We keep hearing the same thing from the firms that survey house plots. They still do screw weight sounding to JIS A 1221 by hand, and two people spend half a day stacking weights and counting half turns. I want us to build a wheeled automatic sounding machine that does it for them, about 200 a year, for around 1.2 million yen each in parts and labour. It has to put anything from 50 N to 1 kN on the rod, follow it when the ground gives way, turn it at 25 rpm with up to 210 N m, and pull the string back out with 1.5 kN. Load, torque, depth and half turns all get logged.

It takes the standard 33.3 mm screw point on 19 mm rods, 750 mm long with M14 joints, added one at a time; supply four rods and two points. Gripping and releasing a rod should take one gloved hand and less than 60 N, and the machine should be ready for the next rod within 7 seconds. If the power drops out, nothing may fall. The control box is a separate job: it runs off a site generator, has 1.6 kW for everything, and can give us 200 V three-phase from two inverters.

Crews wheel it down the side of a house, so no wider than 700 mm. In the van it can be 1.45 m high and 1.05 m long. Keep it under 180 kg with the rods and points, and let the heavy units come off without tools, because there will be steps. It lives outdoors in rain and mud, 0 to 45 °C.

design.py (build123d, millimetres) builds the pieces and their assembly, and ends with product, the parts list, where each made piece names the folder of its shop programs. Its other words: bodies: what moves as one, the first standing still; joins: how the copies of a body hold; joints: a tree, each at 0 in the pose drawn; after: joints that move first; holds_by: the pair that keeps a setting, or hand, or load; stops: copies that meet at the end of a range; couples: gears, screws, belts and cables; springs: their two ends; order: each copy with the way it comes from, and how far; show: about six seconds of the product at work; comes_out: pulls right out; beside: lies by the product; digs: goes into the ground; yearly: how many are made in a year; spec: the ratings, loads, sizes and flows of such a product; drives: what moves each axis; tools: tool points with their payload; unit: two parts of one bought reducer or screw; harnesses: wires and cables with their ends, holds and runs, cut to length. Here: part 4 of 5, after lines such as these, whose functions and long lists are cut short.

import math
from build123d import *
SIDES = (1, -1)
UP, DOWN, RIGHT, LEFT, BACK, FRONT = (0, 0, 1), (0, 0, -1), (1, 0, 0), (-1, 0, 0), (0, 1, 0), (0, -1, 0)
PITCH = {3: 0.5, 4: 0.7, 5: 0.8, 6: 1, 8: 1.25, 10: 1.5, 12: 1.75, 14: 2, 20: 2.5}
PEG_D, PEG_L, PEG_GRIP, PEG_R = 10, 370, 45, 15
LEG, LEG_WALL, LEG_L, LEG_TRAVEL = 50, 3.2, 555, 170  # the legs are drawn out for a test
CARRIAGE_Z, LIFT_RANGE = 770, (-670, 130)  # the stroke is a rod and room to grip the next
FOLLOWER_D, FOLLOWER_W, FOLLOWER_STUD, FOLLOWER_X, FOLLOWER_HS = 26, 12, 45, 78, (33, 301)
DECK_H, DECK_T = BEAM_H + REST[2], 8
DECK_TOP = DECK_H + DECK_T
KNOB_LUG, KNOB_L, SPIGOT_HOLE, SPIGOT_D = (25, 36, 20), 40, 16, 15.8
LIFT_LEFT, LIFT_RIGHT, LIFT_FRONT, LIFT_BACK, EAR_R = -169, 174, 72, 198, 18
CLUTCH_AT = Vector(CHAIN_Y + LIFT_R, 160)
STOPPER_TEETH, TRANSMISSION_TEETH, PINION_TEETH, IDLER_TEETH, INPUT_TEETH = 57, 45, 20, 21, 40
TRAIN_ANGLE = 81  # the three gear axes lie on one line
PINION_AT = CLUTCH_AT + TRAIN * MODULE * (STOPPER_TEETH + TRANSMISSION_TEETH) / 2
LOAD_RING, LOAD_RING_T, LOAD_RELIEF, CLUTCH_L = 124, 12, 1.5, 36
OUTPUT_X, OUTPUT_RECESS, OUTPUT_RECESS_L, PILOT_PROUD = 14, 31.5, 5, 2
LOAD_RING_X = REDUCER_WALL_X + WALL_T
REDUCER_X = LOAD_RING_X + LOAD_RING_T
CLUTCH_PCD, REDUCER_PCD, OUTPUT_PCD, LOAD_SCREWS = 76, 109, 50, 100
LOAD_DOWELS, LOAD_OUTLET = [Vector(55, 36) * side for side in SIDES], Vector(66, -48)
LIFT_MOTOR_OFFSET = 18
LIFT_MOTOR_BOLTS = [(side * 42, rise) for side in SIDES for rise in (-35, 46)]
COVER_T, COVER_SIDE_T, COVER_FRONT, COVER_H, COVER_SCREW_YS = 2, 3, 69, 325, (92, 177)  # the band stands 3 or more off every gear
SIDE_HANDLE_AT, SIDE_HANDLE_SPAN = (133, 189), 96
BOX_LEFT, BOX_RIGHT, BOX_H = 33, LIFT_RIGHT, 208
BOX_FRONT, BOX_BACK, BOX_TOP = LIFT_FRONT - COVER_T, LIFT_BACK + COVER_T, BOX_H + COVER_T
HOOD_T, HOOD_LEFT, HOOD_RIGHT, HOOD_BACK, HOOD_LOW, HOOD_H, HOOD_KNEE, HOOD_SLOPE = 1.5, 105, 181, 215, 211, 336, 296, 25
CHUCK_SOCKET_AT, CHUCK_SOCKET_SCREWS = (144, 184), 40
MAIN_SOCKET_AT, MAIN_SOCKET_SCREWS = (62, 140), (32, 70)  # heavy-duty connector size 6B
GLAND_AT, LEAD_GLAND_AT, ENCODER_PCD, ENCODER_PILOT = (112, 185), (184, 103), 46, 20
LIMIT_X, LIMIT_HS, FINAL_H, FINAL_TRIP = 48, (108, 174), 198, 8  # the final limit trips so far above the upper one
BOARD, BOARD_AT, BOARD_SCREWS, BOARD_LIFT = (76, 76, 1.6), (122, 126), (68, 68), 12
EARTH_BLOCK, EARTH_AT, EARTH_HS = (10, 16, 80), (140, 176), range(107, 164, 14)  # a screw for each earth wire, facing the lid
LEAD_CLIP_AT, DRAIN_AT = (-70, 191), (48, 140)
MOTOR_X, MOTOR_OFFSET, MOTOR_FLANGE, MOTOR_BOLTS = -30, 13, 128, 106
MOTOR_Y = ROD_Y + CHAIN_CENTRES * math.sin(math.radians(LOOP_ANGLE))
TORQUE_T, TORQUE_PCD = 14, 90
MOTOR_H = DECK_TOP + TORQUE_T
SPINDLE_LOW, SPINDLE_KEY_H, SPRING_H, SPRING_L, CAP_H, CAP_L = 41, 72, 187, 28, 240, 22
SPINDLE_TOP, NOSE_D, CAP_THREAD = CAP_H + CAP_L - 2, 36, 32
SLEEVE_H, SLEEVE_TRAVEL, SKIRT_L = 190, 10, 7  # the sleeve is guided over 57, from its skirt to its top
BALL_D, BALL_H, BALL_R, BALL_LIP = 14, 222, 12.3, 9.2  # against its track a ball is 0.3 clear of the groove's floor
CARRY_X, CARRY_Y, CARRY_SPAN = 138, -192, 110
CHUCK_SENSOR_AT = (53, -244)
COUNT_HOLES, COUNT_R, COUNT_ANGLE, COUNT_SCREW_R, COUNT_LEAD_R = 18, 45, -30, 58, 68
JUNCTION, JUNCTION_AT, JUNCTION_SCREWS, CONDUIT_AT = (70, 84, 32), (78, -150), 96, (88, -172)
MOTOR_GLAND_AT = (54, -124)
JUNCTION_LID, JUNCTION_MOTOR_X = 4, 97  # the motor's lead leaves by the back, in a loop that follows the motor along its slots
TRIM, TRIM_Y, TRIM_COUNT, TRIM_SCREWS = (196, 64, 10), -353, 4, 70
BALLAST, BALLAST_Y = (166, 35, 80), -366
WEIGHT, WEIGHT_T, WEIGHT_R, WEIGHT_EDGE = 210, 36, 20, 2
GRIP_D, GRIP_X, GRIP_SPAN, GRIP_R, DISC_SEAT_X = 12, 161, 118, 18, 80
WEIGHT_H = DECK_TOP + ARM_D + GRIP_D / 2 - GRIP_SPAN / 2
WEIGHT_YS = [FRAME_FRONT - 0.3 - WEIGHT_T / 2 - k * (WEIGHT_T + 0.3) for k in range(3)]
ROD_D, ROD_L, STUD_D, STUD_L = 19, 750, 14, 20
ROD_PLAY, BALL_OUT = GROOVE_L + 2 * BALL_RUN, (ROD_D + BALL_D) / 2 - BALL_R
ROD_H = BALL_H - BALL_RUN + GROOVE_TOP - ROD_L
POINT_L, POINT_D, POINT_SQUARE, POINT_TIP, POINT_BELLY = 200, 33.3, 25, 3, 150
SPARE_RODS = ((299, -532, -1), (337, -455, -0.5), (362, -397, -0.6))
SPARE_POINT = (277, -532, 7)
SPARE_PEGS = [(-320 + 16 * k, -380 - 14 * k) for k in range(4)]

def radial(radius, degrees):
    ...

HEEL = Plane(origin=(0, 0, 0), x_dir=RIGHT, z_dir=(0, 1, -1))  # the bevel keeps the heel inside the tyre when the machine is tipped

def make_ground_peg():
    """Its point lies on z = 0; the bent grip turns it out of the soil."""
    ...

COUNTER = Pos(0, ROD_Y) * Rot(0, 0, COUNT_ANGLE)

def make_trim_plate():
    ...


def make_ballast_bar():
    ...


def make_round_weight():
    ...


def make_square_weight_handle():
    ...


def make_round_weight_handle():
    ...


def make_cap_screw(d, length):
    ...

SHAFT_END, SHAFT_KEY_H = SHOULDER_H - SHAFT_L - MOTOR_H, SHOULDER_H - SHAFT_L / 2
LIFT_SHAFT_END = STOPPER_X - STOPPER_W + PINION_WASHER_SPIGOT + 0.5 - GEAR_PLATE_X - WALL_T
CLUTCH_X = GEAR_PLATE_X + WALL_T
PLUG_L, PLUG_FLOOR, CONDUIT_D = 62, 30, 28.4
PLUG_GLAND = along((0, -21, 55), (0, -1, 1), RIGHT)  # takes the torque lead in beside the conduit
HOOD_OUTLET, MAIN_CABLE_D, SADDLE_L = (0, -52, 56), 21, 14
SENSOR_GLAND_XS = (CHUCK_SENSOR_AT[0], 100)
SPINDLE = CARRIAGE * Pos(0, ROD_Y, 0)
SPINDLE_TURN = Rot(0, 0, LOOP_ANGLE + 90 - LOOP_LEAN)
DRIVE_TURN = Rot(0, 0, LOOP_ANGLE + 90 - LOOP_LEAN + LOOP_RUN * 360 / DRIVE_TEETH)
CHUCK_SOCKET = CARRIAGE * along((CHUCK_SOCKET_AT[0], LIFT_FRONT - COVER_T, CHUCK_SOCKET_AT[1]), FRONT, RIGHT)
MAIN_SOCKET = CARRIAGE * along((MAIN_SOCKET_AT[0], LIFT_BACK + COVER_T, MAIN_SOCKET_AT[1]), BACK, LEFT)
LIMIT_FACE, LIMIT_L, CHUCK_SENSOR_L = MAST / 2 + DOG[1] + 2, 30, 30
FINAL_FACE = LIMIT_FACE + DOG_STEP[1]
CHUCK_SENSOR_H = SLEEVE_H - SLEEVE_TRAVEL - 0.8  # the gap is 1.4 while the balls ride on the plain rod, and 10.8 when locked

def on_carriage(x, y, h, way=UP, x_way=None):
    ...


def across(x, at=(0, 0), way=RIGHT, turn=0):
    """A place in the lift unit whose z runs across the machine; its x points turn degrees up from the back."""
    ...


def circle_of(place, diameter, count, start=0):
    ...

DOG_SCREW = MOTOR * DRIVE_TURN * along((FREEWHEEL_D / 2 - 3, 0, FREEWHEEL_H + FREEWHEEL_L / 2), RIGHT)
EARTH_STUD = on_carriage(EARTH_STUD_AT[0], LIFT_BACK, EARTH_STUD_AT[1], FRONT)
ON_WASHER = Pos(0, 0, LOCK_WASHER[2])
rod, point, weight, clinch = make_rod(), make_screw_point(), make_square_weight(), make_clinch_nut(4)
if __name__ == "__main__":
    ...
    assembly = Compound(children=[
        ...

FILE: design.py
        *[on_carriage(0, TRIM_Y, DECK_TOP + k * TRIM[2]) * make_trim_plate() for k in range(TRIM_COUNT)],  # Trim plate
        on_carriage(0, BALLAST_Y, DECK_H) * make_ballast_bar(),  # Ballast bar-1
        *[place * make_cap_screw(8, 60) for place in circle_of(on_carriage(0, BALLAST_Y, DECK_TOP + TRIM_COUNT * TRIM[2]), TRIM_SCREWS, 2)],  # Trim screw
        on_carriage(0, WEIGHT_YS[0], WEIGHT_H, FRONT) * make_round_weight(),  # Round weight-1
        *[on_carriage(side * DISC_SEAT_X, WEIGHT_YS[0], WEIGHT_H, (side, 0, 0), UP) * make_round_weight_handle() for side in SIDES],  # Round weight handle
        *[on_carriage(0, y, WEIGHT_H, FRONT) * weight for y in WEIGHT_YS[1:]],  # Square weight
        *[on_carriage(side * WEIGHT / 2, y, WEIGHT_H, (side, 0, 0), UP) * make_square_weight_handle() for y in WEIGHT_YS[1:] for side in SIDES],  # Square weight handle
        SPINDLE * SPINDLE_TURN * Pos(0, 0, ROD_H) * Rot(0, 0, 60) * rod,  # Rod-1
        SPINDLE * Pos(0, 0, ROD_H - POINT_L) * point,  # Screw point-1
        *[Pos(x, y, ROD_D / 2) * Rot(0, 0, turn) * Rot(-90, 0, -30) * rod for x, y, turn in SPARE_RODS],  # Rod
        Pos(*SPARE_POINT[:2], POINT_D / 2) * Rot(0, 0, SPARE_POINT[2]) * Rot(-90, 0, 45) * point,  # Screw point-2
        *[Pos(x, y, PEG_D / 2) * Rot(-90, 0, 0) * make_ground_peg() for x, y in SPARE_PEGS],  # Ground peg
    ])


# ---------------------------------------------------------------- product

YELLOW, ZINC, BLACK = "#d5d340 paint", "zinc steel", "blackened steel"
S235, S355, DC01, C45 = "mild steel S235", "structural steel S355", "steel DC01", "steel C45"
CASE, ALLOY, ALUMINIUM = "case-hardening steel 16MnCr5", "alloy steel 42CrMo4", "aluminium 6061-T6"


def made(material, finish, *names, **more):
    return {name: {"folder": name.lower().replace(" ", "_"), "material": material, "finish": finish, **more} for name in names}


def standard(size, *names, finish=ZINC):
    return {name: {"bought": size, "finish": finish} for name in names}


def bought(what, material, finish, grams, *threads, **more):
    return {"bought": what, "material": material, "finish": finish, "grams": grams, **({"threads": list(threads)} if threads else {}), **more}


def thread(male, d, start, end, at=(0, 0), pitch=None):
    x, y, *_ = at
    return {"male": male, "d": d, "pitch": pitch or PITCH[d], "from": [x, y, start], "to": [x, y, end]}


def ring_of_threads(d, start, end, diameter, count, first=0):
    return [thread(False, d, start, end, radial(diameter / 2, first + 360 * k / count)) for k in range(count)]


def standoff(d, across_flats, length, grams):
    return bought(f"male-female hexagon standoff M{d} x {length} + {2 * d}, {across_flats} across flats, brass", "brass", "nickel", grams,
                  thread(True, d, 0, -2 * d), thread(False, d, length, length - 2.5 * d))


def some(name, last, first=1):
    return [f"{name}-{k}" for k in range(first, last + 1)]


def one(*names):
    return [f"{name}-1" for name in names]


def put(copies, way=None, travel=40, **more):
    return {"put": [copies] if isinstance(copies, str) else copies, **({"from": way, "travel": travel} if way else {}), **more}


def group(name, *steps):
    return {"group": name, "steps": list(steps)}


def members(*steps):
    return [copy for step in steps for copy in (members(*step["steps"]) if "group" in step else step["put"]) if not copy.startswith("@")]


def joined(how, base, *copies):
    return [[copy, base, how] for copy in copies]


def point_at(x, y, h):
    return [x, y, CARRIAGE_Z + h]


def hinge(name, at, axis, on="carriage"):
    return {"name": name, "type": "hinge", "on": on, "moves": name, "at": list(at), "axis": axis}


WHEEL = "pneumatic wheel 3.00-4, 250 x 78, diamond tread, bore 20, 150 kg"
FOLLOWER = "sealed needle cam follower 26 x 12, stud M10x1.25 x 45, 0.3 eccentric"  # made to order: the stock stud is 23 long
LIFT_MOTOR = "three-phase geared motor 200 V 400 W, 5:1, 11 N m, with 4 N m spring brake 90 V and thermal protector"
ROTATION_MOTOR = "three-phase geared motor 200 V 400 W, 60:1, 125 N m, 3.1 kN side load on the shaft, flange mounted, with thermal protector"
POWDER_CLUTCH = "magnetic powder clutch 5 N m, 24 V 12 W, hollow input shaft, with ball bearings"
REDUCER = "two-stage planetary reducer size 90, 20:1, 160 N m rated, 240 starting, 480 in an emergency, 0.25 idling, Oldham input, flange output for 4 kN"
ONE_WAY = "sprag one-way clutch bearing CSK25, 25 x 52 x 15, 85 N m"
FREEWHEEL = "sprag one-way clutch bearing CSK40PP, 40 x 80 x 22, 325 N m, a keyway in each ring"
ENCODER = "incremental encoder 38 mm, 1000 pulses, 12 V, shaft 6, sealed IP65, with flange gasket"
LARGE_OLDHAM, SMALL_OLDHAM = "Oldham coupling 30, 20 N m, keyed steel hub 12 and bronze disc", "Oldham coupling 15 x 16, 1.6 N m, clamp hubs 6"
BEARING_6208 = "deep groove ball bearing 6208-2RS, 40 x 80 x 18"
# Both sockets come with a flange gasket, drawn as part of the flange
MAIN_CONNECTOR = "heavy-duty connector set size 6B, 24 poles and two earth terminals, 250 V 10 A, IP65, gland with saddle clamp"
LIFT_KNOB, CHUCK_KNOB = (f"knob screw M10 x {KNOB_L} with collar and flat plastic head {d}" for d in (28, 38))
HANDS = ((1, "right", RIGHT), (2, "left", LEFT))

PIECES = {
    **made(S235, YELLOW, "Runner", "Mast tube", inside="dark grey steel"),
    **made(S235, YELLOW, "Cross tube", "Mast seat", "Seat floor", "Plate pad", "Centring plate", "Heel plate", "Leg stop", "Post cap", "Follower block",
           "Mast foot", "Mast cap", "Mast boss", "Rail plug", "Top handle", "Handle cap", "Chain strip", "Tension block", "Limit dog", "Dog step", "Side beam", "End plate", "Cross web",
           "Guide channel", "Guide top", "Follower boss", "Rest pad", "Knob pad", "Locating pin", "Knob lug", "Round weight", "Square weight",
           "Round weight handle", "Square weight handle"),
    **made(S355, YELLOW, "Chain lug", "Wheel leg", "Wheel post"),
    **made(S355, ZINC, "Lift base", "Lift hook", "Ground peg"),
    **made(S355, "steel", "Stub axle"),
    **made(S355, "dark grey steel", "Rail"),
    **made(DC01, YELLOW, "Gear cover", "Cover band", "Box wall", "Box back", "Box roof", "Box frame", "Motor hood"),
    **made(DC01, "black paint", "Chain guard"),
    **made(DC01, ZINC, "Sensor bracket"),
    **made(S235, ZINC, "Mast cheek", "Frame stop", "Wiper ring", "Lift knob boss", "Guide lug", "Deck", "Weight arm", "Chuck knob boss", "Trim plate",
           "Ballast bar", "Earth block", "Freewheel washer"),
    **made(C45, ZINC, "Follower spacer"),
    **made(C45, BLACK, "Spindle housing", "Seal carrier", "Inner spacer", "Outer spacer", "Idler pin", "Pinion washer", "Sprocket pilot"),
    **made(C45, "chrome", "Chuck cap", threads=[thread(False, CAP_THREAD, 5, CAP_L, pitch=1.5)]),
    **made(CASE, BLACK, "Chuck spindle", threads=[thread(True, CAP_THREAD, SPINDLE_TOP, CAP_H + 3, pitch=1.5), thread(True, 35, SPINDLE_LOW, 53, pitch=1.5)]),
    **made(CASE, BLACK, "Chuck sleeve", "Pinion shaft", "Stopper gear", "Transmission gear", "Input gear", "Idler gear"),
    **made(ALLOY, BLACK, "Lift sprocket", "Chuck sprocket", "Drive sprocket", "Freewheel sleeve"),
    **made(ALLOY, "dark grey steel", "Rod", threads=[thread(False, STUD_D, 4, STUD_L + 4), thread(True, STUD_D, ROD_L + STUD_L, ROD_L + 3)]),
    **made(ALLOY, "grey steel", "Screw point", threads=[thread(True, STUD_D, POINT_L + STUD_L, POINT_L + 3)]),
    **made(ALUMINIUM, "anodised aluminium", "Gear plate", "Reducer wall", "Tie post", "Tie plate", "Cover post", "Mud sleeve"),
    **made("stainless steel 304", "stainless steel", "Box lid", "Pad shim", "Hook shim"),
    **made("acetal (POM)", "black plastic", "Side pad"),
    **made("foam", "black rubber", "Lid gasket"),  # closed-cell EPDM, self-adhesive
    **made("rubber NBR", "black rubber", "Rod wiper"),  # 70 Shore A
    **made("spring steel", BLACK, "Chuck spring"),
    **made("FR4", "green plastic", "Amplifier board"),
    **standard("ISO4762 M3x12", "Standoff screw, thread lock"),
    **standard("ISO4762 M4x20", "Cover post screw"),
    **standard("ISO10642 M5x20", "Clutch screw"),
    **standard("ISO10642 M5x16", "Pinion screw, thread lock"),
    **standard("ISO4762 M5x16", "Reducer screw"),
    **standard("ISO4762 M6x16", "Sprocket screw, thread lock"),
    **standard("ISO4762 M6x20", "Cheek screw", "Lug screw", "Carry handle screw", "Housing screw"),
    **standard("ISO10642 M6x20", "Wall screw", "Sunk lug screw", "Frame stop screw"),
    **standard("ISO4762 M6x25", "Tie screw"),
    **standard("ISO4762 M6x45", "Hook screw, thread lock"),
    **standard("ISO4762 M8x16", "Centring screw"),
    **standard("ISO4762 M8x25", "Lift motor screw", "Rotation motor screw", "Load sensor screw"),
    **standard("ISO4762 M8x60", "Trim screw"),
    **standard("ISO4762 M10x20", "Mast screw"),
    **standard("ISO7380 M5x12", "Side handle screw"),
    **standard("ISO7380 M8x20", "Freewheel screw, thread lock"),
    **standard("ISO4017 M8x20", "Torque sensor screw"),
    **standard("ISO7089 M8", "Torque sensor washer"),
    **standard("CLINCH M4", "Box wall nut", "Box back nut", "Box frame nut"),
    **standard("CLINCH M3", "Encoder nut"),
    **standard("ISO7045 M3x5", "Encoder screw, thread lock"),
    **standard("ISO4762 M3x6", "Board screw"),
    **standard("ISO7045 M3x12", "Turn sensor screw"),
    **standard("ISO7045 M4x8", "Box screw", "Clip screw", "Hood screw", "Guard screw", "Bracket screw, thread lock", "Junction screw"),
    **standard("ISO7045 M4x10", "Earth screw", "Lid screw", "Socket screw", "Cover screw"),
    **standard("ISO7045 M4x12", "Wiper screw"),
    **standard("STUD M4x12", "Earth stud"),
    **standard("ISO4032 M4", "Earth nut"),
    **standard("ISO4017 M20x45", "Clamp bolt"),
    **standard("ISO4032 M20", "Weld nut", finish=YELLOW),
    **standard("ISO7040 M12", "Axle nut"),
    **standard("ISO7040 M8", "Tension nut"),
    **standard("ISO4035 M8x1", "Chuck sensor nut"),
    **standard("ISO7089 M12", "Axle washer"),
    **standard("ISO2338 5x16", "Wall dowel", "Load sensor dowel", finish="steel"),
    **standard(f"BALL {BALL_D}", "Chuck ball", finish="steel"),
    **standard("BEARING 6000", "Idler bearing inner ring", "Idler bearing outer ring", finish="steel"),
    **standard("FOOT 20x4", "Rubber buffer", finish="black rubber"),
    "Bolt cap": bought("hexagon bolt cap for 30 across flats", "HDPE", "#f0a818 plastic", 3),
    "Wheel rim": bought(WHEEL, S235, ZINC, 1000),
    "Tyre": bought(WHEEL, "rubber", "black rubber", 1000),
    "Wheel bearing inner rings": bought(WHEEL, "bearing steel", "steel", 130),
    "Mast chain": bought("roller chain 10B-1, simplex, 61 pitches, with two connecting links", "steel", "dark grey steel", 920),
    "Chuck chain": bought("roller chain 10B-1, simplex, 38 pitches", "steel", "grey steel", 570),
    "Chain bolt": bought("chain tension bolt M8 for 10B-1", "steel", ZINC, 42, thread(True, 8, -14, -58)),
    "Follower stud": bought(FOLLOWER, "bearing steel", "steel", 50, thread(True, 10, FOLLOWER_STUD - 16, FOLLOWER_STUD, pitch=1.25)),
    "Follower roller": bought(FOLLOWER, "bearing steel", "steel", 30),
    "Follower nut": bought("hexagon lock nut M10x1.25, 14 across flats", "steel", ZINC, 6, thread(False, 10, 0, 8, pitch=1.25)),
    "Side handle": bought("bow handle 10 x 96, M5, chromed steel", "steel", "chrome", 100, *ring_of_threads(5, 0, 14, SIDE_HANDLE_SPAN, 2)),
    "Carry handle": bought("bow handle 14 x 110, M6, blasted stainless steel", "stainless steel", "grey steel", 215, *ring_of_threads(6, 0, 14, CARRY_SPAN, 2)),
    "Lift knob screw": bought(LIFT_KNOB, "steel", ZINC, 45, thread(True, 10, -14, -KNOB_L)),
    "Lift knob head": bought(LIFT_KNOB, "PA6", "#e0a820 plastic", 4),
    "Chuck knob screw": bought(CHUCK_KNOB, "steel", ZINC, 45, thread(True, 10, -14, -KNOB_L)),
    "Chuck knob head": bought(CHUCK_KNOB, "PA6", "#e0a820 plastic", 8),
    "Lift motor": bought(LIFT_MOTOR, "aluminium", "#8b8d92 paint", 7300, *[thread(False, 8, 0, 16, at) for at in LIFT_MOTOR_BOLTS]),
    "Lift motor shaft": bought(LIFT_MOTOR, "steel", "steel", 200, thread(False, 5, LIFT_SHAFT_END, LIFT_SHAFT_END + 12)),
    "Rotation motor": bought(ROTATION_MOTOR, "aluminium", "#8b8d92 paint", 7100),
    "Rotation motor shaft": bought(ROTATION_MOTOR, "steel", "steel", 400, thread(False, 8, SHAFT_END, SHAFT_END + 18)),
    "Powder clutch": bought(POWDER_CLUTCH, "steel", "black paint", 1300, *ring_of_threads(5, CLUTCH_X, CLUTCH_X + 10, CLUTCH_PCD, 4, 45)),
    "Powder clutch input": bought(POWDER_CLUTCH, "steel", "steel", 350),
    "Powder clutch output": bought(POWDER_CLUTCH, "steel", "steel", 300),
    "Reducer": bought(REDUCER, "steel", BLACK, 2400),
    "Reducer input": bought(REDUCER, "steel", "steel", 40),
    "Reducer output": bought(REDUCER, "steel", "steel", 760, *ring_of_threads(6, OUTPUT_X, OUTPUT_X - 13, OUTPUT_PCD, 8)),
    "One-way clutch inner ring": bought(ONE_WAY, "bearing steel", "steel", 45),
    "One-way clutch outer ring": bought(ONE_WAY, "bearing steel", "steel", 105),
    "Freewheel inner ring": bought(FREEWHEEL, "bearing steel", "steel", 155),
    "Freewheel outer ring": bought(FREEWHEEL, "bearing steel", "steel", 345),
    "Sprocket bush": bought("wrapped composite bush 45 x 50 x 20", "steel", "steel", 56),
    "Dog screw, thread lock": bought("set screw with dog point ISO 4028 M12 x 12", "steel", BLACK, 7, thread(True, 12, 3.2, 12)),
    "Input coupling hub": bought(LARGE_OLDHAM, "steel", BLACK, 78),
    "Input coupling disc": bought(LARGE_OLDHAM, "bronze", "bronze", 40),
    "Encoder coupling hub": bought(SMALL_OLDHAM, "aluminium", "anodised aluminium", 2.5),
    "Encoder coupling disc": bought(SMALL_OLDHAM, "acetal (POM)", "black plastic", 1),
    "Spindle bearing inner ring": bought(BEARING_6208, "bearing steel", "steel", 120),
    "Spindle bearing outer ring": bought(BEARING_6208, "bearing steel", "steel", 250),
    "Shaft seal": bought("rotary shaft seal 50 x 65 x 8, type AS, nbr", "rubber NBR", "black rubber", 22),
    "Spindle lock nut": bought("self-locking shaft nut KM7, M35x1.5", "steel", BLACK, 66, thread(False, 35, 0, 8, pitch=1.5)),
    "Pinion key": bought("parallel key DIN6885 A 5 x 5 x 20, steel C45", C45, "bright steel", 3.7),
    "Input key": bought("parallel key DIN6885 A 4 x 4 x 8, steel C45", C45, "bright steel", 0.9),
    "Clutch key": bought("parallel key DIN6885 A 4 x 4 x 12, steel C45", C45, "bright steel", 1.4),
    "Spindle key": bought("parallel key DIN6885 A 10 x 8 x 32, steel C45", C45, "bright steel", 18.7),
    "Motor key": bought("parallel key DIN6885 A 8 x 7 x 45, steel C45", C45, "bright steel", 19),
    "Freewheel key": bought("parallel key DIN6885 B 12 x 8 x 22, steel C45", C45, "bright steel", 16.5),
    "Idler circlip": bought("shaft circlip DIN 471 10 x 1, groove 9.6 x 1.1", "spring steel", BLACK, 0.4, flexible=True),
    "Transmission circlip": bought("shaft circlip DIN 471 12 x 1, groove 11.5 x 1.1", "spring steel", BLACK, 0.5, flexible=True),
    "Input circlip": bought("shaft circlip DIN 471 25 x 1.2, groove 23.9 x 1.3", "spring steel", BLACK, 1.8, flexible=True),
    "Earth lock washer": bought("serrated lock washer DIN 6798 A M4", "spring steel", ZINC, 0.2),
    "Cover seal": bought("self-adhesive closed-cell EPDM foam strip 10 x 3, 365 long", "foam", "black rubber", 1.5),
    "Load sensor": bought("strain gauge reaction torque ring with spokes, 300 N m, safe to 600, 350 ohm bridge", "stainless steel", "stainless steel", 470,
                          *ring_of_threads(5, REDUCER_X, LOAD_RING_X + LOAD_RELIEF, REDUCER_PCD, 8, 22.5)),
    "Torque sensor": bought("strain gauge reaction torque flange with spokes, 200 N m, 5 kN side load, 200 N m tilt, 350 ohm bridge", "stainless steel", "stainless steel", 950,
                            *ring_of_threads(8, 0, TORQUE_T - 1, TORQUE_PCD, 4), *ring_of_threads(8, TORQUE_T, 1, MOTOR_BOLTS * math.sqrt(2), 4, 45)),
    "Encoder": bought(ENCODER, "aluminium", "black paint", 90),
    "Encoder shaft": bought(ENCODER, "stainless steel", "steel", 6),
    # In mid-stroke the limit switches feed 12 V to inputs that sink it, so a lost supply, a broken core or a loose plug reads as the limit.
    "Limit sensor": bought("inductive proximity switch M12, 4 mm, 12 V PNP, normally closed, with lead", "brass", "nickel", 25, thread(True, 12, 0, -LIMIT_L, pitch=1)),
    "Final limit sensor": bought("inductive proximity switch M12, 4 mm, two-wire 24 V DC 200 mA, normally closed, with lead", "brass", "nickel", 25,
                                 thread(True, 12, 0, -LIMIT_L, pitch=1)),
    "Limit sensor nut": bought("hex lock nut M12x1, 15 across flats, 2.5 high", "brass", "nickel", 1.6, thread(False, 12, 0, 2.5, pitch=1)),
    "Chuck sensor": bought("inductive proximity switch M8, non-flush, 4 mm, 12 V NPN, with lead", "stainless steel", "stainless steel", 12,
                           thread(True, 8, 0, -CHUCK_SENSOR_L, pitch=1)),
    "Turn sensor": bought("flat inductive proximity switch as pulse encoder, face 6.5, 2 mm, 12 V NPN, with lead", "PBT-GF30", "black plastic", 12),
    "Chuck socket": bought("round flange socket 14 poles, 250 V 13 A, IP67, leading earth contact bonded to the shell", "aluminium", "black paint", 80, thread(True, 40, 8, 20, pitch=1.5)),
    "Chuck plug": bought("round cable plug 14 poles, 250 V 13 A, IP67, with conduit adapter and M8 side gland", "aluminium", ZINC, 150, thread(False, 40, 8, 20, pitch=1.5)),
    "Main socket": bought(MAIN_CONNECTOR, "aluminium", "grey paint", 150),
    "Main plug": bought(MAIN_CONNECTOR, "aluminium", "grey paint", 220),
    "Cable gland": bought("low cable gland M16x1.5, for cable of 6 to 9, black nylon, IP66", "PA6", "black plastic", 6, thread(True, 16, 0, -8, pitch=1.5)),
    "Gland nut": bought("hex lock nut M16x1.5, 19 across flats, 2.8 high", "brass", "nickel", 2.5, thread(False, 16, 0, 2.8, pitch=1.5)),
    # The two holes of its seal are drawn as one
    "Lead gland": bought("low cable gland M16x1.5, with a seal for two cables of 3.4, black nylon, IP66", "PA6", "black plastic", 6, thread(True, 16, 0, -8, pitch=1.5)),
    "Drain plug": bought("breather drain plug M10 with sintered disc, IP66", "brass", "nickel", 11, thread(True, 10, 0, -DECK_T)),
    "Lead clip": bought("nylon P-clip 3.5 mm, 10 wide, M4, black", "PA6", "black plastic", 0.6),
    "Junction box": bought("junction box IP65, 70 x 84 x 32, with 10 terminals 250 V 10 A and glands", "PC", "black plastic", 140,
                           thread(False, 25, JUNCTION[2], JUNCTION[2] - 12, Vector(CONDUIT_AT) - Vector(JUNCTION_AT), 1.5)),
    "Conduit fitting": bought("straight fitting M25x1.5 for corrugated conduit 28, IP66", "PA6", "black plastic", 7, thread(True, 25, 0, -10, pitch=1.5)),
    "Board standoff": bought(f"female hexagon standoff M3 x {BOARD_LIFT}, 5.5 across flats, brass", "brass", "nickel", 2, thread(False, 3, 0, BOARD_LIFT)),
    "Hood standoff": standoff(4, 7, HOOD_BACK - LIFT_BACK - COVER_T, 5),
}

STAND = [
    put("Runner-1"), put(one("Cross tube", "Mast seat"), LEFT), put("Seat floor-1", DOWN), put("Runner-2", LEFT),
    put("Plate pad-1", DOWN), put(some("Weld nut", 2), UP),
    put("Mast cheek-1", path=[[-60, 0, 0], [0, 0, 60]]), put("Mast cheek-2", path=[[60, 0, 0], [0, 0, 60]]), put(some("Cheek screw", 4), UP),
    put("Centring plate-1", DOWN), put(some("Centring screw", 2), DOWN),
    *[step for k, hand, out in HANDS for step in (
        group(f"{hand} wheel leg", put(f"Wheel leg-{k}"), put(f"Leg stop-{k}", UP), put(f"Heel plate-{k}", list(HEEL.z_dir)),
              put(f"Wheel post-{k}", UP), put(f"Stub axle-{k}", out, 70), put(f"Post cap-{k}", UP),
              put([f"{name}-{k}" for name in ("Wheel rim", "Tyre", "Wheel bearing inner rings")], out, 110),
              put(f"Axle washer-{k}", out), put(f"Axle nut-{k}", out)),
        put(f"@{hand} wheel leg", BACK, LEG_L))],
    put(some("Clamp bolt", 2), UP), put(some("Bolt cap", 2), UP),
]

CARRIAGE_FRAME = group(
    "carriage frame",
    put("Side beam-1"), put(some("Cross web", 2), LEFT), put("Side beam-2", LEFT), put("End plate-1", FRONT), put("End plate-2", BACK),
    put(some("Follower boss", 2), RIGHT, 60), put(some("Follower boss", 4, 3), LEFT, 60),
    *[step for k, hand, inward in ((1, "right", LEFT), (2, "left", RIGHT)) for step in (
        group(f"{hand} guide", put(f"Guide channel-{k}"), put(f"Follower block-{k}", inward, 60)), put(f"@{hand} guide", UP))],
    put("Guide top-1", UP),
    put(some("Rest pad", 4) + some("Knob pad", 2) + some("Locating pin", 2), UP), put("Knob lug-1", RIGHT), put("Knob lug-2", LEFT),
    *[step for k, out, inward in ((1, RIGHT, LEFT), (2, LEFT, RIGHT)) for four in [(2 * k - 1, 2 * k, 2 * k + 3, 2 * k + 4)] for step in (
        put([f"Pad shim-{k}", f"Pad shim-{k + 2}"], inward), put([f"Side pad-{k}", f"Side pad-{k + 2}"], inward),
        put([f"Follower spacer-{n}" for n in four], inward),
        put([f"Follower {part}-{n}" for n in four for part in ("stud", "roller")], inward, 60),
        put([f"Follower nut-{n}" for n in four], out))],
    put(some("Rubber buffer", 2), DOWN), put(some("Rubber buffer", 4, 3), UP),
)

MAST_GROUP = group(
    "mast",
    put("Mast tube-1"), put("Mast foot-1", DOWN), put("Mast cap-1", UP), put("Mast boss-1", BACK, 90),
    put("Rail-1", RIGHT), put("Rail-2", LEFT), put(some("Rail plug", 2), DOWN), put("Top handle-1", UP),
    put("Handle cap-1", RIGHT), put("Handle cap-2", LEFT), put(one("Chain strip", "Chain lug", "Tension block") + some("Limit dog", 2), BACK),
    put("Dog step-1", BACK), put("Chain bolt-1", UP), put("Mast chain-1", in_place="opened"), put("Tension nut-1", DOWN),
    CARRIAGE_FRAME, put("@carriage frame", DOWN, 1120),
    put(some("Frame stop", 2), DOWN), put(some("Frame stop screw", 2), DOWN),
)

LIFT_UNIT = group(
    "lift unit",
    put("Lift base-1"), put(some("Lift knob boss", 2) + one("Earth block"), UP),
    # The base is tried on its own frame to choose the shims; they can be changed later from below.
    put(some("Hook shim", 2), DOWN), put(some("Lift hook", 2), DOWN), put(some("Hook screw, thread lock", 4), DOWN, 60),
    put(some("Guide lug", 4), DOWN), put(some("Lug screw", 6) + some("Sunk lug screw", 2), UP), put(some("Wall dowel", 4), UP), put("Drain plug-1", DOWN),
    put("Lead clip-1", UP), put("Clip screw-1", UP),
    group("lift drive",
          put("Gear plate-1"), put("Idler pin-1", LEFT), put(some("Cover post", 2), LEFT), put(some("Cover post screw", 2), RIGHT),
          put(one("Powder clutch", "Powder clutch input", "Powder clutch output"), RIGHT, 60),
          put(some("Clutch screw", 4), LEFT), put(one("Tie post", "Tie plate"), RIGHT), put(some("Tie screw", 3), LEFT),
          *[put(keys, list(across(0, turn=TRAIN_ANGLE + 180 / teeth).x_axis.direction), 10)
            for keys, teeth in (("Input key-1", INPUT_TEETH), (some("Clutch key", 2), TRANSMISSION_TEETH))],
          put(one("Input coupling hub", "Input coupling disc"), RIGHT),
          group("reducer",
                put(one("Reducer", "Reducer input", "Reducer output")), put("Sprocket pilot-1", RIGHT),
                put("Load sensor-1", LEFT, 80), put(some("Reducer screw", 8), RIGHT),
                group("reducer wall", put("Reducer wall-1"), put(some("Load sensor dowel", 2), RIGHT)),
                put("@reducer wall", LEFT, 70), put(some("Load sensor screw", 4), RIGHT)),
          put("@reducer", RIGHT, 70), put(some("Tie screw", 6, 4), RIGHT),
          put("Lift sprocket-1", RIGHT), put(some("Sprocket screw, thread lock", 8), RIGHT), put("Encoder coupling hub-1", RIGHT)),
    put("@lift drive", UP, 60), put(some("Wall screw", 6), DOWN),
    group("connection box",
          put("Box wall-1"), put(some("Box wall nut", 6), BACK, 10), put(some("Encoder nut", 2), LEFT, 10),
          group("box back", put("Box back-1"), put(some("Box back nut", 5), FRONT, 10), put("Earth stud-1", BACK, 15)), put("@box back", BACK),
          group("box frame", put("Box frame-1"), put(some("Box frame nut", 3), LEFT, 10)), put("@box frame", RIGHT), put("Box roof-1", LEFT, 160),
          put("Lead gland-1", LEFT), put("Gland nut-2", path=[[8, 0, 0], [0, -30, 0]]), put(some("Limit sensor", 2) + one("Final limit sensor"), FRONT),
          put(some("Limit sensor nut", 3), FRONT), put(some("Limit sensor nut", 6, 4), BACK), put(one("Cable gland", "Hood standoff"), BACK), put("Gland nut-1", FRONT)),
    # The box and every screw through it are bedded in sealant; it breathes and drains through the plug in the base.
    put("@connection box", UP, 150), put(some("Box screw", 2), FRONT), put(some("Box screw", 5, 3), BACK),
    # Both hubs are clamped on the bench; the second passes the wall's hole with the disc.
    group("encoder", put(one("Encoder", "Encoder shaft")), put(["Encoder coupling hub-2", "Encoder coupling disc-1"], LEFT)),
    put("@encoder", RIGHT, 170), put(some("Encoder screw, thread lock", 2), RIGHT, 160),
    # The board goes in and out by the lid's opening, and is screwed from below.
    group("board", put("Amplifier board-1"), put(some("Board standoff", 4), DOWN), put(some("Board screw", 4), UP)),
    put("@board", path=[[0, 0, 10], [110, 0, 0]]), put(some("Standoff screw, thread lock", 4), DOWN),
    put(one("Lift motor", "Lift motor shaft"), path=[[10, 0, 0], [0, 0, 12], [40, 0, 0], [0, 0, 120]]), put(some("Lift motor screw", 4), LEFT),
    # The wires are led out through the cut-outs and ended on both sockets before these are screwed on.
    # The stud's seat is masked in coating, and serrated washers bond both sockets' shells to the box. Each bond is proved at 10 A to under 0.1 ohm.
    put(some("Earth lock washer", 5), RIGHT, 50), put(some("Earth screw", 5), RIGHT, 50), put("Earth lock washer-6", FRONT), put("Earth nut-1", FRONT),
    put("Chuck socket-1", FRONT), put(some("Earth lock washer", 10, 7), FRONT), put(some("Socket screw", 4), FRONT),
    put("Main socket-1", BACK), put(some("Earth lock washer", 14, 11), BACK), put(some("Socket screw", 8, 5), BACK),
    put("Pinion key-1", list(across(0, turn=TRAIN_ANGLE + 180).x_axis.direction), 10),
    put("Input gear-1", LEFT), put("Input circlip-1", LEFT),
    group("idler", put("Idler gear-1"), put(one("Idler bearing inner ring", "Idler bearing outer ring"), RIGHT)),
    put("@idler", LEFT), put("Idler circlip-1", LEFT),
    # Seen from the gear cover, the inner ring must drive the outer anticlockwise, which lifts. Proof before the cover goes on:
    # with the brake on, the sprocket holds 220 N m in the sinking sense, and turns by hand in the other.
    group("pinion", put("Pinion shaft-1"), put(one("One-way clutch inner ring", "One-way clutch outer ring"), LEFT), put("Stopper gear-1", LEFT)),
    put("@pinion", LEFT), put("Pinion washer-1", LEFT), put("Pinion screw, thread lock-1", LEFT),
    put("Transmission gear-1", LEFT), put("Transmission circlip-1", LEFT),
    group("gear cover", put("Gear cover-1"), put("Cover band-1", RIGHT), put("Side handle-2", LEFT), put(some("Side handle screw", 4, 3), RIGHT)),
    put("Cover seal-1", UP), put("@gear cover", LEFT, 60), put(some("Cover screw", 4), LEFT), put(some("Cover screw", 8, 5), FRONT), put("Cover screw-9", UP),
    group("box lid", put("Box lid-1"), put("Lid gasket-1", LEFT), put("Side handle-1", RIGHT), put(some("Side handle screw", 2), LEFT)),
    put("@box lid", RIGHT), put(some("Lid screw", 5), RIGHT),
    put("Motor hood-1", RIGHT, 90), put(some("Hood screw", 2), FRONT), put("Hood screw-3", BACK),
)

CHUCK_UNIT = group(
    "chuck unit",
    put("Deck-1"), put(some("Weight arm", 2) + some("Chuck knob boss", 2), UP), put(some("Carry handle", 2), UP), put(some("Carry handle screw", 4), DOWN),
    group("spindle head",
          put("Spindle housing-1"), put("Shaft seal-2", DOWN, 90),
          group("spindle",
                put("Chuck spindle-1"), put(["Spindle bearing inner ring-2", "Spindle bearing outer ring-2"], DOWN, 135),
                put(one("Inner spacer", "Outer spacer"), DOWN, 115),
                put(one("Spindle bearing inner ring", "Spindle bearing outer ring"), DOWN, 100)),
          put("@spindle", DOWN, 180),
          group("lower seal", put("Seal carrier-1"), put("Shaft seal-1", UP)), put("@lower seal", DOWN, 85),
          put("Chuck spring-1", UP, 100),
          *[put(f"Chuck ball-{k + 1}", list((SPINDLE_TURN * Rot(0, 0, 120 * k)).x_axis.direction)) for k in range(3)],
          put("Spindle key-1", path=[list(SPINDLE_TURN.x_axis.direction * 5.5), [0, 0, -60]])),
    put("@spindle head", UP, 70), put(some("Housing screw", 6), DOWN),
    group("chuck sensor", put("Sensor bracket-1"), put("Chuck sensor-1", UP), put("Chuck sensor nut-1", UP), put("Chuck sensor nut-2", DOWN)),
    put("@chuck sensor", RIGHT, 30), put(some("Bracket screw, thread lock", 2), UP),
    put("Chuck sleeve-1", UP, 80), put("Chuck cap-1", UP),  # with thread lock
    put("Junction box-1", UP), put("Conduit fitting-1", UP), put(some("Junction screw", 2), UP), put("Turn sensor-1", DOWN), put(some("Turn sensor screw", 2), DOWN),
    put("Torque sensor-1", UP), put(some("Torque sensor washer", 4), DOWN), put(some("Torque sensor screw", 4), DOWN),
    put(one("Rotation motor", "Rotation motor shaft"), UP, 200), put(["Rotation motor screw-2", "Rotation motor screw-4"], UP, 200),
    put(["Rotation motor screw-1", "Rotation motor screw-3"], path=[[0, 0, 28], [0, 60, 0]]), put("Motor key-1", list(DRIVE_TURN.x_axis.direction), 15),
    put("Chuck sprocket-1", DOWN, 85), put("Spindle lock nut-1", DOWN),
    # Seen from above, the freewheel's inner ring must drive the outer clockwise.
    group("drive sprocket",
          put("Drive sprocket-1"), put("Sprocket bush-1", UP), put("Freewheel sleeve-1", UP, 60), put("Freewheel key-1", DOWN),
          put(one("Freewheel inner ring", "Freewheel outer ring"), DOWN), put("Dog screw, thread lock-1", list(DOG_SCREW.z_axis.direction))),
    put("@drive sprocket", DOWN, 70), put("Freewheel washer-1", DOWN), put("Freewheel screw, thread lock-1", DOWN),
    put("Chuck chain-1", in_place="opened"),
    group("chain guard", put("Chain guard-1"), put("Mud sleeve-1", UP, 80), put("Rod wiper-1", DOWN), put("Wiper ring-1", DOWN), put(some("Wiper screw", 4), DOWN)),
    put("@chain guard", DOWN, 80), put(some("Guard screw", 4), DOWN, 80),
    *[put(copy, UP) for copy in some("Trim plate", TRIM_COUNT)], put("Ballast bar-1", DOWN), put(some("Trim screw", 2), UP, 70),
)

OFF_THE_ARMS = [[0, 0, 36], [0, -170, 0]]
FIELD_STEPS = [
    LIFT_UNIT, put("@lift unit", path=[[0, 25, 0], [0, 0, 40], [0, 200, 0]]), *[put([f"Lift knob screw-{k}", f"Lift knob head-{k}"], UP) for k in (1, 2)],
    CHUCK_UNIT, put("@chuck unit", path=[[0, 0, 80], [0, -400, 0]]), *[put([f"Chuck knob screw-{k}", f"Chuck knob head-{k}"], UP) for k in (1, 2)],
    put("Chuck plug-1", FRONT), put("Main plug-1", BACK),
    put("Rod-1", UP, 800, aside={"Chuck sleeve-1": [0, 0, -SLEEVE_TRAVEL],
                                 **{f"Chuck ball-{k + 1}": list((SPINDLE_TURN * Rot(0, 0, 120 * k)).x_axis.direction * (BALL_OUT + 0.1)) for k in range(3)}}),
    put("Screw point-1", DOWN, 30),
    group("round weight", put("Round weight-1"), put("Round weight handle-1", RIGHT), put("Round weight handle-2", LEFT)), put("@round weight", path=OFF_THE_ARMS),
    *[step for k in (1, 2) for step in (
        group(f"square weight {k}", put(f"Square weight-{k}"), put(f"Square weight handle-{2 * k - 1}", RIGHT), put(f"Square weight handle-{2 * k}", LEFT)),
        put(f"@square weight {k}", path=OFF_THE_ARMS))],
]

SPARES = some("Rod", 4, 2) + ["Screw point-2"] + some("Ground peg", 4)

# The chuck's balls ride with the spindle, though they move 4.2 outward when the sleeve is down
RIDERS = {
    **{f"follower {k}": [f"Follower roller-{k}"] for k in range(1, 9)},
    "lift sprocket": one("Lift sprocket", "Reducer output", "Sprocket pilot", "Encoder coupling disc", "Encoder shaft")
    + some("Encoder coupling hub", 2) + some("Sprocket screw, thread lock", 8),
    "clutch shaft": one("Powder clutch output", "Input coupling hub", "Input coupling disc", "Reducer input", "Transmission gear", "Transmission circlip")
    + some("Clutch key", 2),
    "lift motor shaft": one("Lift motor shaft", "Pinion key", "Pinion shaft", "One-way clutch inner ring", "One-way clutch outer ring", "Stopper gear",
                            "Pinion washer", "Pinion screw, thread lock"),
    "idler": one("Idler gear", "Idler bearing outer ring"),
    "clutch input": one("Powder clutch input", "Input gear", "Input circlip", "Input key"),
    "chuck": one("Chuck spindle", "Inner spacer", "Spindle key", "Chuck sprocket", "Spindle lock nut", "Chuck spring", "Chuck cap")
    + some("Spindle bearing inner ring", 2) + some("Chuck ball", 3),
    "sleeve": one("Chuck sleeve"),
    "rod": one("Rod", "Screw point"),
    "rotation motor shaft": one("Rotation motor shaft", "Motor key", "Freewheel sleeve", "Freewheel key", "Freewheel inner ring", "Freewheel outer ring",
                                "Drive sprocket", "Sprocket bush", "Dog screw, thread lock", "Freewheel washer", "Freewheel screw, thread lock"),
}


def lead(on, at, out):
    return {"on": on, "by": "lead", "at": point_at(*at), "out": out}


def junction(at, out):
    """A lead that goes through a gland of the junction box to its terminals."""
    return {**lead("Junction box-1", at, out), "fitted_in_place": True}


def terminals(on, at, out, contacts, numbers):
    """Some of a socket's contacts, from behind."""
    x, y, h = at
    pins = {str(number): point_at(x + contacts[number][0], y, h + contacts[number][1]) for number in numbers}
    return {"on": on, "by": "solder", "at": [sum(axis) / len(pins) for axis in zip(*pins.values())], "out": out, "pins": pins}


def main_terminals(*numbers):
    return terminals("Main socket-1", (MAIN_SOCKET_AT[0], LIFT_BACK + COVER_T - 8, MAIN_SOCKET_AT[1]), FRONT, MAIN_CONTACTS, numbers)


def chuck_terminals(*numbers):
    return terminals("Chuck socket-1", (CHUCK_SOCKET_AT[0], LIFT_FRONT - COVER_T + 10, CHUCK_SOCKET_AT[1]), BACK, CHUCK_CONTACTS, numbers)


def earth_ring(number, out):
    """The one ring under a screw of the earth block, counted from below."""
    return {"on": f"Earth screw-{number}", "by": "ring M4", "at": point_at(*EARTH_AT, EARTH_HS[number - 1]), "out": out, "row": RIGHT}


def header(reference, **more):
    return {"board": "Amplifier board-1", "ref": reference, **more}


def run(start, length, end, *points):
    return [start, length, *[point_at(*point) for point in points], end]


def numbered(nets, pins):
    """Each net with its contact at both ends; an end whose contacts aren't listed counts from 1."""
    return zip(nets, *[numbers or range(1, len(nets) + 1) for numbers in pins])


def wires(start, end, size, *nets, pins=(None, None)):
    return [[net, f"{start}.{a}", f"{end}.{b}", f"{size} {colour}", amps] for (net, colour, amps), a, b in numbered(nets, pins)]


def cable(kind, d, start, end, *nets, pins=(None, None)):
    return {"kind": kind, "d": d, "from": start, "to": end, "cores": [[net, str(a), str(b), colour, amps] for (net, colour, amps), a, b in numbered(nets, pins)]}


def single_cable(name, after, start, end, kind, d, nets, length, *points):
    return {"name": name, "after": after, "ends": {"a": start, "b": end}, "runs": [run("a", length, "b", *points)], "cables": [cable(kind, d, "a", "b", *nets)]}


def phases(motor):
    return [(f"{motor}_{phase}", colour, 2.3) for phase, colour in zip("UVW", ("red", "white", "black"))]


def bridge(name):
    return [("+5V", "red", 0.02), ("GND", "black", 0.02), (f"{name}_HI", "green", 0), (f"{name}_LO", "white", 0)]


def switched(*lines):
    return [("+12V", "brown", 0.04), ("GND", "blue", 0.04), *[(line, colour, 0.01) for line, colour in zip(lines, ("black", "white"))]]


EARTH = ("PE", "green-yellow", 0)
BRAKE = [("BRAKE+", "blue", 0.2), ("BRAKE-", "orange", 0.2)]
CLUTCH = [("CLUTCH+", "red", 0.5), ("CLUTCH-", "black", 0.5)]
SIGNALS = [("VIN", "red", 0.15), ("GND", "black", 0.15), ("LOAD", "white", 0), ("LOAD_REF", "white-black", 0), ("TORQUE", "grey", 0), ("TORQUE_REF", "pink", 0),
           ("ENC_A", "yellow", 0), ("ENC_B", "green", 0), ("UP", "brown", 0), ("DOWN", "blue", 0), ("TURN", "orange", 0), ("CHUCK", "violet", 0)]
THERMAL_OUT, THERMAL_LINK, THERMAL_BACK = ("THERMAL_OUT", "grey", 0.1), ("THERMAL_LINK", "violet", 0.1), ("THERMAL_BACK", "brown", 0.1)
LOOP_BACK = ("LOOP_BACK", "blue", 0.1)
LIFT_FEED, ROTATION_FEED = [*phases("LIFT"), *BRAKE, THERMAL_OUT], phases("ROTATION")
LIFT_CORES, ROTATION_CORES = [*LIFT_FEED, THERMAL_LINK, EARTH], [*ROTATION_FEED, THERMAL_BACK, THERMAL_LINK, EARTH]

# One list of contacts holds for socket and plug: power at the top, signals at the bottom. Their places are (across, up)
MAIN_CONTACTS = {**{k + 1: (6 * (k % 4 - 1.5), 18 - 6 * (k // 4)) for k in range(24)}, "PE1": (9, -22), "PE2": (9, 23)}
CHUCK_CONTACTS = dict(enumerate([(6 * (k - (count - 1) / 2), rise) for count, rise in ((3, 9), (3, 3), (4, -3), (4, -9)) for k in range(count)], 1))
MAIN_LIFT, MAIN_ROTATION, MAIN_LOOP, MAIN_CLUTCH, MAIN_SIGNALS = range(1, 7), range(7, 10), 10, range(11, 13), range(13, 25)
CHUCK_MOTOR, CHUCK_LOOP, CHUCK_LINK, CHUCK_EARTH, CHUCK_SWITCHES, CHUCK_BRIDGE = range(1, 4), 4, 5, 6, range(7, 11), range(11, 15)
JUNCTION_TOP, JUNCTION_GLAND_Y = DECK_TOP + JUNCTION[2], JUNCTION_AT[1] - JUNCTION[1] / 2 - 14

# The control box stands apart on 100 V AC, 1.6 kW, and everything comes from it through the main cable:
#   200 V, 3 phases, 2.3 A, lift inverter: Power, to the lift motor
#   90 V DC, 0.2 A, brake rectifier: Power, to the lift motor's spring brake
#   200 V, 3 phases, 2.3 A, rotation inverter: Power, Chuck conduit and Rotation motor lead, to the rotation motor
#   24 V, 0.1 A, the contactor's coil: through both motors' thermal protectors and the final limit switch in series
#   0 to 24 V, 0.5 A, current controller: Clutch and load, to the powder clutch
#   12 V, 0.15 A, fused at 0.5 A: Signals, to the amplifier board, which feeds the encoder and four proximity switches, and makes 5 V for both bridges
#   load, torque, depth, both limits, turns and chuck release go back through Signals; load and torque are each read against their own reference, on a twisted pair
# Each motor's feed and the signals have screens of their own. The main cable's are clamped in the hood's gland, the chuck unit's in the plug's shell.
# Each feed has its own earth core, on its own contact and its own screw; each motor and the box have a wire and a screw of their own.
# The control box must hold the fuses, the earth leakage breaker and a self-holding contactor, which its stop button, a hot motor, the final limit or a loss of
# supply drops. Both inverters are then dead, and the spring brake holds the carriage. A key that must be held bridges the final limit, for lowering only.
HARNESSES = [
    {"name": "Main cable",
     "ends": {"a": {"on": "Main socket-1", "drawn": "Main plug-1", "by": "heavy-duty", "amps": 10, "at": list((MAIN_SOCKET * Pos(HOOD_OUTLET)).position), "out": DOWN},
              "b": {"by": "open", "at": [-138, 490, 9], "out": FRONT}},
     "holds": {"saddle": {"by": "Main plug-1", "at": list((MAIN_SOCKET * Pos(HOOD_OUTLET) * Pos(0, 2 - SADDLE_L)).position), "along": DOWN}},
     "runs": [{"via": ["a", SADDLE_L - 2, "saddle", 1105, [8, 260, 510], [-100, 320, 130], "b"], "cover": "sleeve"}],
     "cables": [cable("7x1.0 screened robot cable", 9.4, "a", "b", *LIFT_FEED, EARTH, pins=2 * [[*MAIN_LIFT, "PE1"]]),
                cable("7x1.0 screened robot cable", 9.4, "a", "b", *ROTATION_FEED, LOOP_BACK, *CLUTCH, EARTH, pins=2 * [[*MAIN_ROTATION, MAIN_LOOP, *MAIN_CLUTCH, "PE2"]]),
                cable("12x0.25 screened robot cable, twisted pairs", 7.9, "a", "b", *SIGNALS, pins=2 * [MAIN_SIGNALS])]},
    {"name": "Power", "after": "Lift motor screw-1",
     "ends": {"motor": lead("Lift motor-1", (CLUTCH_X + 169, PINION_AT.X + 94, PINION_AT.Y + LIFT_MOTOR_OFFSET - 15), RIGHT),
              "strip": {"by": "strip", "at": point_at(GLAND_AT[0], LIFT_BACK - 14, GLAND_AT[1]), "along": FRONT, "body": "carriage"},
              "lift": main_terminals(*MAIN_LIFT), "rotation": main_terminals(*MAIN_ROTATION), "chuck": chuck_terminals(*CHUCK_MOTOR, CHUCK_LINK, CHUCK_EARTH),
              "lift bond": earth_ring(4, FRONT), "chuck bond": earth_ring(5, (0, -0.8, 0.6))},
     "holds": {"gland": {"by": "Cable gland-1", "at": point_at(GLAND_AT[0], LIFT_BACK + 8, GLAND_AT[1]), "along": FRONT},
               "fork": {"at": point_at(138, 122, 190), "along": FRONT}},
     "runs": [run("motor", 175, "gland", (96, 248, 250), (112, 255, 205)), run("gland", 22, "strip"), run("strip", 135, "lift", (102, 150, 186), (68, 152, 172)),
              run("strip", 75, "fork"), run("rotation", 150, "fork", (75, 155, 152), (125, 150, 176)), run("fork", 70, "chuck"),
              run("strip", 110, "lift bond", (116, 152, 178), (130, 140, 160)), run("chuck bond", 70, "fork")],
     "cables": [cable("8x0.75 cable", 8.5, "motor", "strip", *LIFT_CORES)],
     "wires": [*wires("strip", "lift", "0.75 mm2", *LIFT_FEED), *wires("rotation", "chuck", "0.75 mm2", *ROTATION_FEED, pins=(MAIN_ROTATION, CHUCK_MOTOR)),
               *wires("strip", "chuck", "0.75 mm2", THERMAL_LINK, pins=([7], [CHUCK_LINK])),
               *wires("strip", "lift bond", "0.75 mm2", EARTH, pins=([8], None)), *wires("chuck", "chuck bond", "0.75 mm2", EARTH, pins=([CHUCK_EARTH], None))]},
    {"name": "Earth wires", "after": "Lift motor screw-1",
     "ends": {"first": main_terminals("PE1"), "second": main_terminals("PE2"), "first ring": earth_ring(2, FRONT), "second ring": earth_ring(3, FRONT),
              "box": {"on": "Earth nut-1", "by": "ring M4", "at": list((EARTH_STUD * ON_WASHER).position), "out": DOWN, "row": FRONT},
              "box ring": earth_ring(1, (0, 0.8, 0.6))},
     "runs": [run("first", 125, "first ring", (85, 170, 122), (122, 148, 128)), run("second", 130, "second ring", (84, 168, 160), (122, 146, 142)),
              run("box", 76, "box ring")],
     "wires": [*wires("first", "first ring", "1.5 mm2", EARTH, pins=(["PE1"], None)), *wires("second", "second ring", "1.5 mm2", EARTH, pins=(["PE2"], None)),
               *wires("box", "box ring", "1.5 mm2", EARTH)]},
    {"name": "Final limit lead", "after": "Lift motor screw-1",
     "ends": {"switch": lead("Final limit sensor-1", (LIMIT_X, FINAL_FACE + LIMIT_L, FINAL_H), BACK),
              "strip": {"by": "strip", "at": point_at(80, 124, FINAL_H), "along": RIGHT, "body": "carriage"},
              "chuck": chuck_terminals(CHUCK_LOOP), "main": main_terminals(MAIN_LOOP)},
     "runs": [run("switch", 48, "strip"), run("strip", 110, "chuck", (122, 114, 196)), run("strip", 140, "main", (98, 134, 186), (66, 156, 150))],
     "cables": [cable("2x0.34 cable", 4, "switch", "strip", THERMAL_BACK, LOOP_BACK)],
     "wires": [*wires("strip", "chuck", "0.34 mm2", THERMAL_BACK, pins=([1], [CHUCK_LOOP])), *wires("strip", "main", "0.34 mm2", LOOP_BACK, pins=([2], [MAIN_LOOP]))]},
    {"name": "Signals", "after": "@board", "ends": {"a": header("J1"), "b": main_terminals(*MAIN_SIGNALS)},
     "runs": [run("a", 125, "b", (108, 152, 142), (72, 158, 137))], "wires": wires("a", "b", "AWG24", *SIGNALS, pins=(None, MAIN_SIGNALS))},
    {"name": "Chuck signals", "after": "@board", "ends": {"a": header("J3"), "b": chuck_terminals(*CHUCK_SWITCHES, *CHUCK_BRIDGE)},
     "runs": [{"via": run("a", 125, "b", (138, 112, 146), (145, 115, 172)), "cover": "twisted"}],
     "wires": wires("a", "b", "AWG24", *bridge("TORQUE"), *switched("TURN", "CHUCK"), pins=(None, [*CHUCK_BRIDGE, *CHUCK_SWITCHES]))},
    {"name": "Clutch and load", "after": "@board",
     "ends": {"clutch": lead("Powder clutch-1", (CLUTCH_X + 14, CLUTCH_AT.X + 56, CLUTCH_AT.Y - 8), DOWN),
              "ring": lead("Load sensor-1", (REDUCER_X - LOAD_RELIEF, CLUTCH_AT.X + LOAD_OUTLET.X, CLUTCH_AT.Y + LOAD_OUTLET.Y), RIGHT),
              "main": main_terminals(*MAIN_CLUTCH), "board": header("J2", fitted_in_place=True)},
     "holds": {"clip": {"by": "Lead clip-1", "at": point_at(*LEAD_CLIP_AT, DECK_TOP + 3), "along": RIGHT},
               "pair": {"at": point_at(BOX_LEFT - 22, *LEAD_GLAND_AT), "along": RIGHT},
               "gland": {"by": "Lead gland-1", "at": point_at(BOX_LEFT - 8, *LEAD_GLAND_AT), "along": RIGHT},
               "fork": {"at": point_at(BOX_LEFT + 14, *LEAD_GLAND_AT), "along": RIGHT}},
     "runs": [run("clutch", 88, "clip", (-100, 186, 110)), run("clip", 85, "pair"), run("ring", 38, "pair"), run("pair", 14, "gland"), run("gland", 22, "fork"),
              run("fork", 115, "main", (70, 162, 112), (68, 158, 138)), run("fork", 135, "board", (68, 158, 112), (70, 143, 138), (86, 144, 136))],
     "cables": [cable("2x0.25 cable", 3.4, "clutch", "main", *CLUTCH, pins=(None, MAIN_CLUTCH)), cable("4x0.14 screened cable", 3.4, "ring", "board", *bridge("LOAD"))]},
    single_cable("Encoder lead", "@board", lead("Encoder-1", (BOX_LEFT + COVER_T + 28, CLUTCH_AT.X, CLUTCH_AT.Y - 10), RIGHT), header("J4"),
                 "4x0.14 screened cable", 3.4, switched("ENC_A", "ENC_B"), 55),
    single_cable("Lower limit lead", "@board", lead("Limit sensor-1", (LIMIT_X, LIMIT_FACE + LIMIT_L, LIMIT_HS[0]), BACK),
                 header("J5", keyed="blue sleeve"), "3x0.14 cable", 3, switched("DOWN"), 98, (58, 114, 118), (78, 111, 138)),
    single_cable("Upper limit lead", "@board", lead("Limit sensor-2", (LIMIT_X, LIMIT_FACE + LIMIT_L, LIMIT_HS[1]), BACK),
                 header("J6", keyed="brown sleeve"), "3x0.14 cable", 3, switched("UP"), 128, (66, 108, 184), (100, 98, 160)),
    {"name": "Chuck conduit",
     "ends": {"a": {"on": "Chuck socket-1", "drawn": "Chuck plug-1", "by": "M40", "at": list((CHUCK_SOCKET * Pos(0, 2, PLUG_FLOOR)).position), "out": FRONT,
                    "fitted_in_place": True},
              "b": junction((*CONDUIT_AT, JUNCTION_TOP - 12), UP)},
     "holds": {"adapter": {"by": "Chuck plug-1", "at": list((CHUCK_SOCKET * Pos(0, 0, PLUG_L - 5)).position), "along": FRONT},
               "fitting": {"by": "Conduit fitting-1", "at": point_at(*CONDUIT_AT, JUNCTION_TOP + 8), "along": DOWN}},
     "runs": [run("a", 27, "adapter"), {"via": run("adapter", 242, "fitting", (135, -70, 195), (114, -130, 193), (95, -166, 168)), "cover": "conduit 21"},
              run("fitting", 20, "b")],
     "wires": wires("a", "b", "0.75 mm2", *ROTATION_CORES),
     "cables": [cable("4x0.5 screened cable", 6.2, "a", "b", *switched("TURN", "CHUCK"), pins=2 * [CHUCK_SWITCHES])]},
    {"name": "Torque lead", "after": "Chuck plug-1",
     "ends": {"a": terminals("Chuck plug-1", (CHUCK_SOCKET_AT[0], BOX_FRONT - PLUG_FLOOR, CHUCK_SOCKET_AT[1]), FRONT, CHUCK_CONTACTS, CHUCK_BRIDGE),
              "b": lead("Torque sensor-1", (MOTOR_X + MOTOR_FLANGE / 2, MOTOR_Y + 43, DECK_TOP + TORQUE_T / 2), RIGHT)},
     "holds": {"gland": {"by": "Chuck plug-1", "at": list((CHUCK_SOCKET * PLUG_GLAND * Pos(0, 0, 8)).position), "along": list((CHUCK_SOCKET * PLUG_GLAND).z_axis.direction)}},
     "runs": [run("a", 36, "gland"), run("gland", 196, "b", (143, -28, 124), (112, -62, 98), (72, -86, 96))],
     "cables": [cable("4x0.14 screened cable", 3.4, "a", "b", *bridge("TORQUE"), pins=(CHUCK_BRIDGE, None))]},
    single_cable("Rotation motor lead", "Rotation motor screw-1", lead("Rotation motor-1", (*MOTOR_GLAND_AT, MOTOR_H + 59), DOWN),
                 junction((JUNCTION_MOTOR_X, JUNCTION_AT[1] + JUNCTION[1] / 2 + 14, DECK_TOP + JUNCTION[2] / 2), BACK), "6x0.75 cable", 7.6, ROTATION_CORES, 168,
                 (48, -126, 140), (36, -96, 120), (68, -64, 115)),
    single_cable("Chuck sensor lead", "Junction screw-1", lead("Chuck sensor-1", (*CHUCK_SENSOR_AT, CHUCK_SENSOR_H - CHUCK_SENSOR_L), DOWN),
                 junction((SENSOR_GLAND_XS[0], JUNCTION_GLAND_Y, DECK_TOP + JUNCTION[2] / 2), FRONT), "3x0.14 cable", 3, switched("CHUCK"), 65),
    single_cable("Turn sensor lead", "Turn sensor screw-1", lead("Turn sensor-1", (COUNTER * Pos(COUNT_LEAD_R, 0, DECK_TOP + 8)).position, UP),
                 junction((SENSOR_GLAND_XS[1], JUNCTION_GLAND_Y, DECK_TOP + JUNCTION[2] / 2), FRONT), "3x0.14 cable", 3, switched("TURN"), 118,
                 (72, -282, 118), (94, -248, 110)),
]

product = {
    "name": "Wheeled automatic screw weight sounding machine (vertical drilling rig robot)",
    "yearly": 200,
    "pieces": PIECES,
    "bodies": {
        "stand": ["Runner-1"],
        "carriage": [copy for copy in members(CARRIAGE_FRAME, *FIELD_STEPS) if not any(copy in body for body in RIDERS.values())],
        **RIDERS,
        **{f"{hand} {body}": [f"{name}-{k}" for name in names] for k, hand, _ in HANDS for body, names in (
            ("wheel slide", ("Wheel leg", "Heel plate", "Leg stop", "Wheel post", "Post cap", "Stub axle", "Wheel bearing inner rings", "Axle washer", "Axle nut")),
            ("wheel", ("Wheel rim", "Tyre")),
            ("clamp", ("Clamp bolt", "Bolt cap")))},
    },
    "joins": [
        # All welds are MAG; the rails and the chain strip are stitched every 110, and the connection box and the gear cover are welded tight.
        *[join for k in (1, 2) for join in (
            *joined("weld", f"Runner-{k}", *one("Cross tube", "Mast seat", "Seat floor"), f"Weld nut-{k}"),
            *joined("weld", f"Wheel post-{k}", f"Wheel leg-{k}", f"Post cap-{k}", f"Stub axle-{k}"),
            *joined("weld", f"Wheel leg-{k}", f"Heel plate-{k}", f"Leg stop-{k}"),
            *joined("press", f"Clamp bolt-{k}", f"Bolt cap-{k}"),
            *joined("weld", f"Rail-{k}", f"Rail plug-{k}"),
            *joined("weld", f"Side beam-{k}", *some("End plate", 2), *some("Cross web", 2), *some("Follower boss", 2 * k, 2 * k - 1), f"Guide channel-{k}",
                    f"Rest pad-{k}", f"Rest pad-{k + 2}", f"Knob pad-{k}", f"Locating pin-{k}", f"Knob lug-{k}"),
            *joined("weld", f"Guide channel-{k}", f"Follower block-{k}"),
            *joined("weld", f"Square weight-{k}", *some("Square weight handle", 2 * k, 2 * k - 1)),
            *joined("rests", f"Weight arm-{k}", f"Round weight handle-{k}", f"Square weight handle-{k}", f"Square weight handle-{k + 2}"),
            *joined("press", "Chuck spindle-1", f"Spindle bearing inner ring-{k}"))],
        *joined("weld", "Mast seat-1", "Seat floor-1"),
        *joined("weld", "Cross tube-1", "Plate pad-1"),
        *joined("weld", "Mast tube-1", *one("Mast foot", "Mast cap", "Mast boss", "Chain strip", "Chain lug", "Tension block"), *some("Rail", 2), *some("Limit dog", 2)),
        *joined("weld", "Limit dog-2", "Dog step-1"),
        *joined("weld", "Top handle-1", *some("Rail", 2), *some("Handle cap", 2)),
        *joined("weld", "Guide top-1", *some("Guide channel", 2)),
        *joined("weld", "Lift base-1", *some("Lift knob boss", 2), "Earth block-1"),
        *joined("weld", "Gear cover-1", "Cover band-1"),
        *joined("weld", "Box wall-1", *one("Box back", "Box roof", "Box frame")),
        *joined("weld", "Box back-1", *one("Box roof", "Box frame")),
        *joined("weld", "Box roof-1", "Box frame-1"),
        *joined("press", "Box wall-1", *some("Box wall nut", 6), *some("Encoder nut", 2)),
        *joined("press", "Box back-1", *some("Box back nut", 5), "Earth stud-1"),
        *joined("press", "Box frame-1", *some("Box frame nut", 3)),
        *joined("glue", "Box lid-1", "Lid gasket-1"),
        *joined("glue", "Gear plate-1", "Cover seal-1"),
        *joined("glue", "Lift base-1", *one("Box wall", "Box back", "Box frame")),  # a bead of sealant: the screws hold the box
        *joined("weld", "Deck-1", *some("Weight arm", 2), *some("Chuck knob boss", 2)),
        *joined("weld", "Round weight-1", *some("Round weight handle", 2)),
        *joined("linked", "Mast chain-1", *one("Chain lug", "Chain bolt")),  # pinned by connecting links
        *joined("glue", "Cross web-2", *some("Rubber buffer", 2)),
        *joined("glue", "Guide top-1", *some("Rubber buffer", 4, 3)),
        *joined("press", "Lift base-1", *some("Wall dowel", 4)),  # m6 in H7 with retaining compound
        *joined("press", "Gear plate-1", "Idler pin-1"),
        *[[f"{unit} knob head-{k}", f"{unit} knob screw-{k}", "press"] for unit in ("Lift", "Chuck") for k in (1, 2)],
        *joined("press", "Idler gear-1", "Idler bearing outer ring-1"),  # 0.01 tight, with retaining compound
        *joined("press", "Pinion shaft-1", "One-way clutch inner ring-1"),
        *joined("press", "Stopper gear-1", "One-way clutch outer ring-1"),
        *joined("press", "Drive sprocket-1", "Freewheel outer ring-1", "Sprocket bush-1"),
        *joined("press", "Freewheel sleeve-1", "Freewheel inner ring-1"),
        *joined("press", "Reducer wall-1", *some("Load sensor dowel", 2)),  # m6 in H7 with retaining compound
        *joined("press", "Reducer output-1", "Sprocket pilot-1"),
        *joined("clamp", "Sprocket pilot-1", "Encoder coupling hub-1"),
        *joined("clamp", "Encoder shaft-1", "Encoder coupling hub-2"),
        *joined("press", "Seal carrier-1", "Shaft seal-1"),
        *joined("press", "Spindle housing-1", "Shaft seal-2"),
    ],
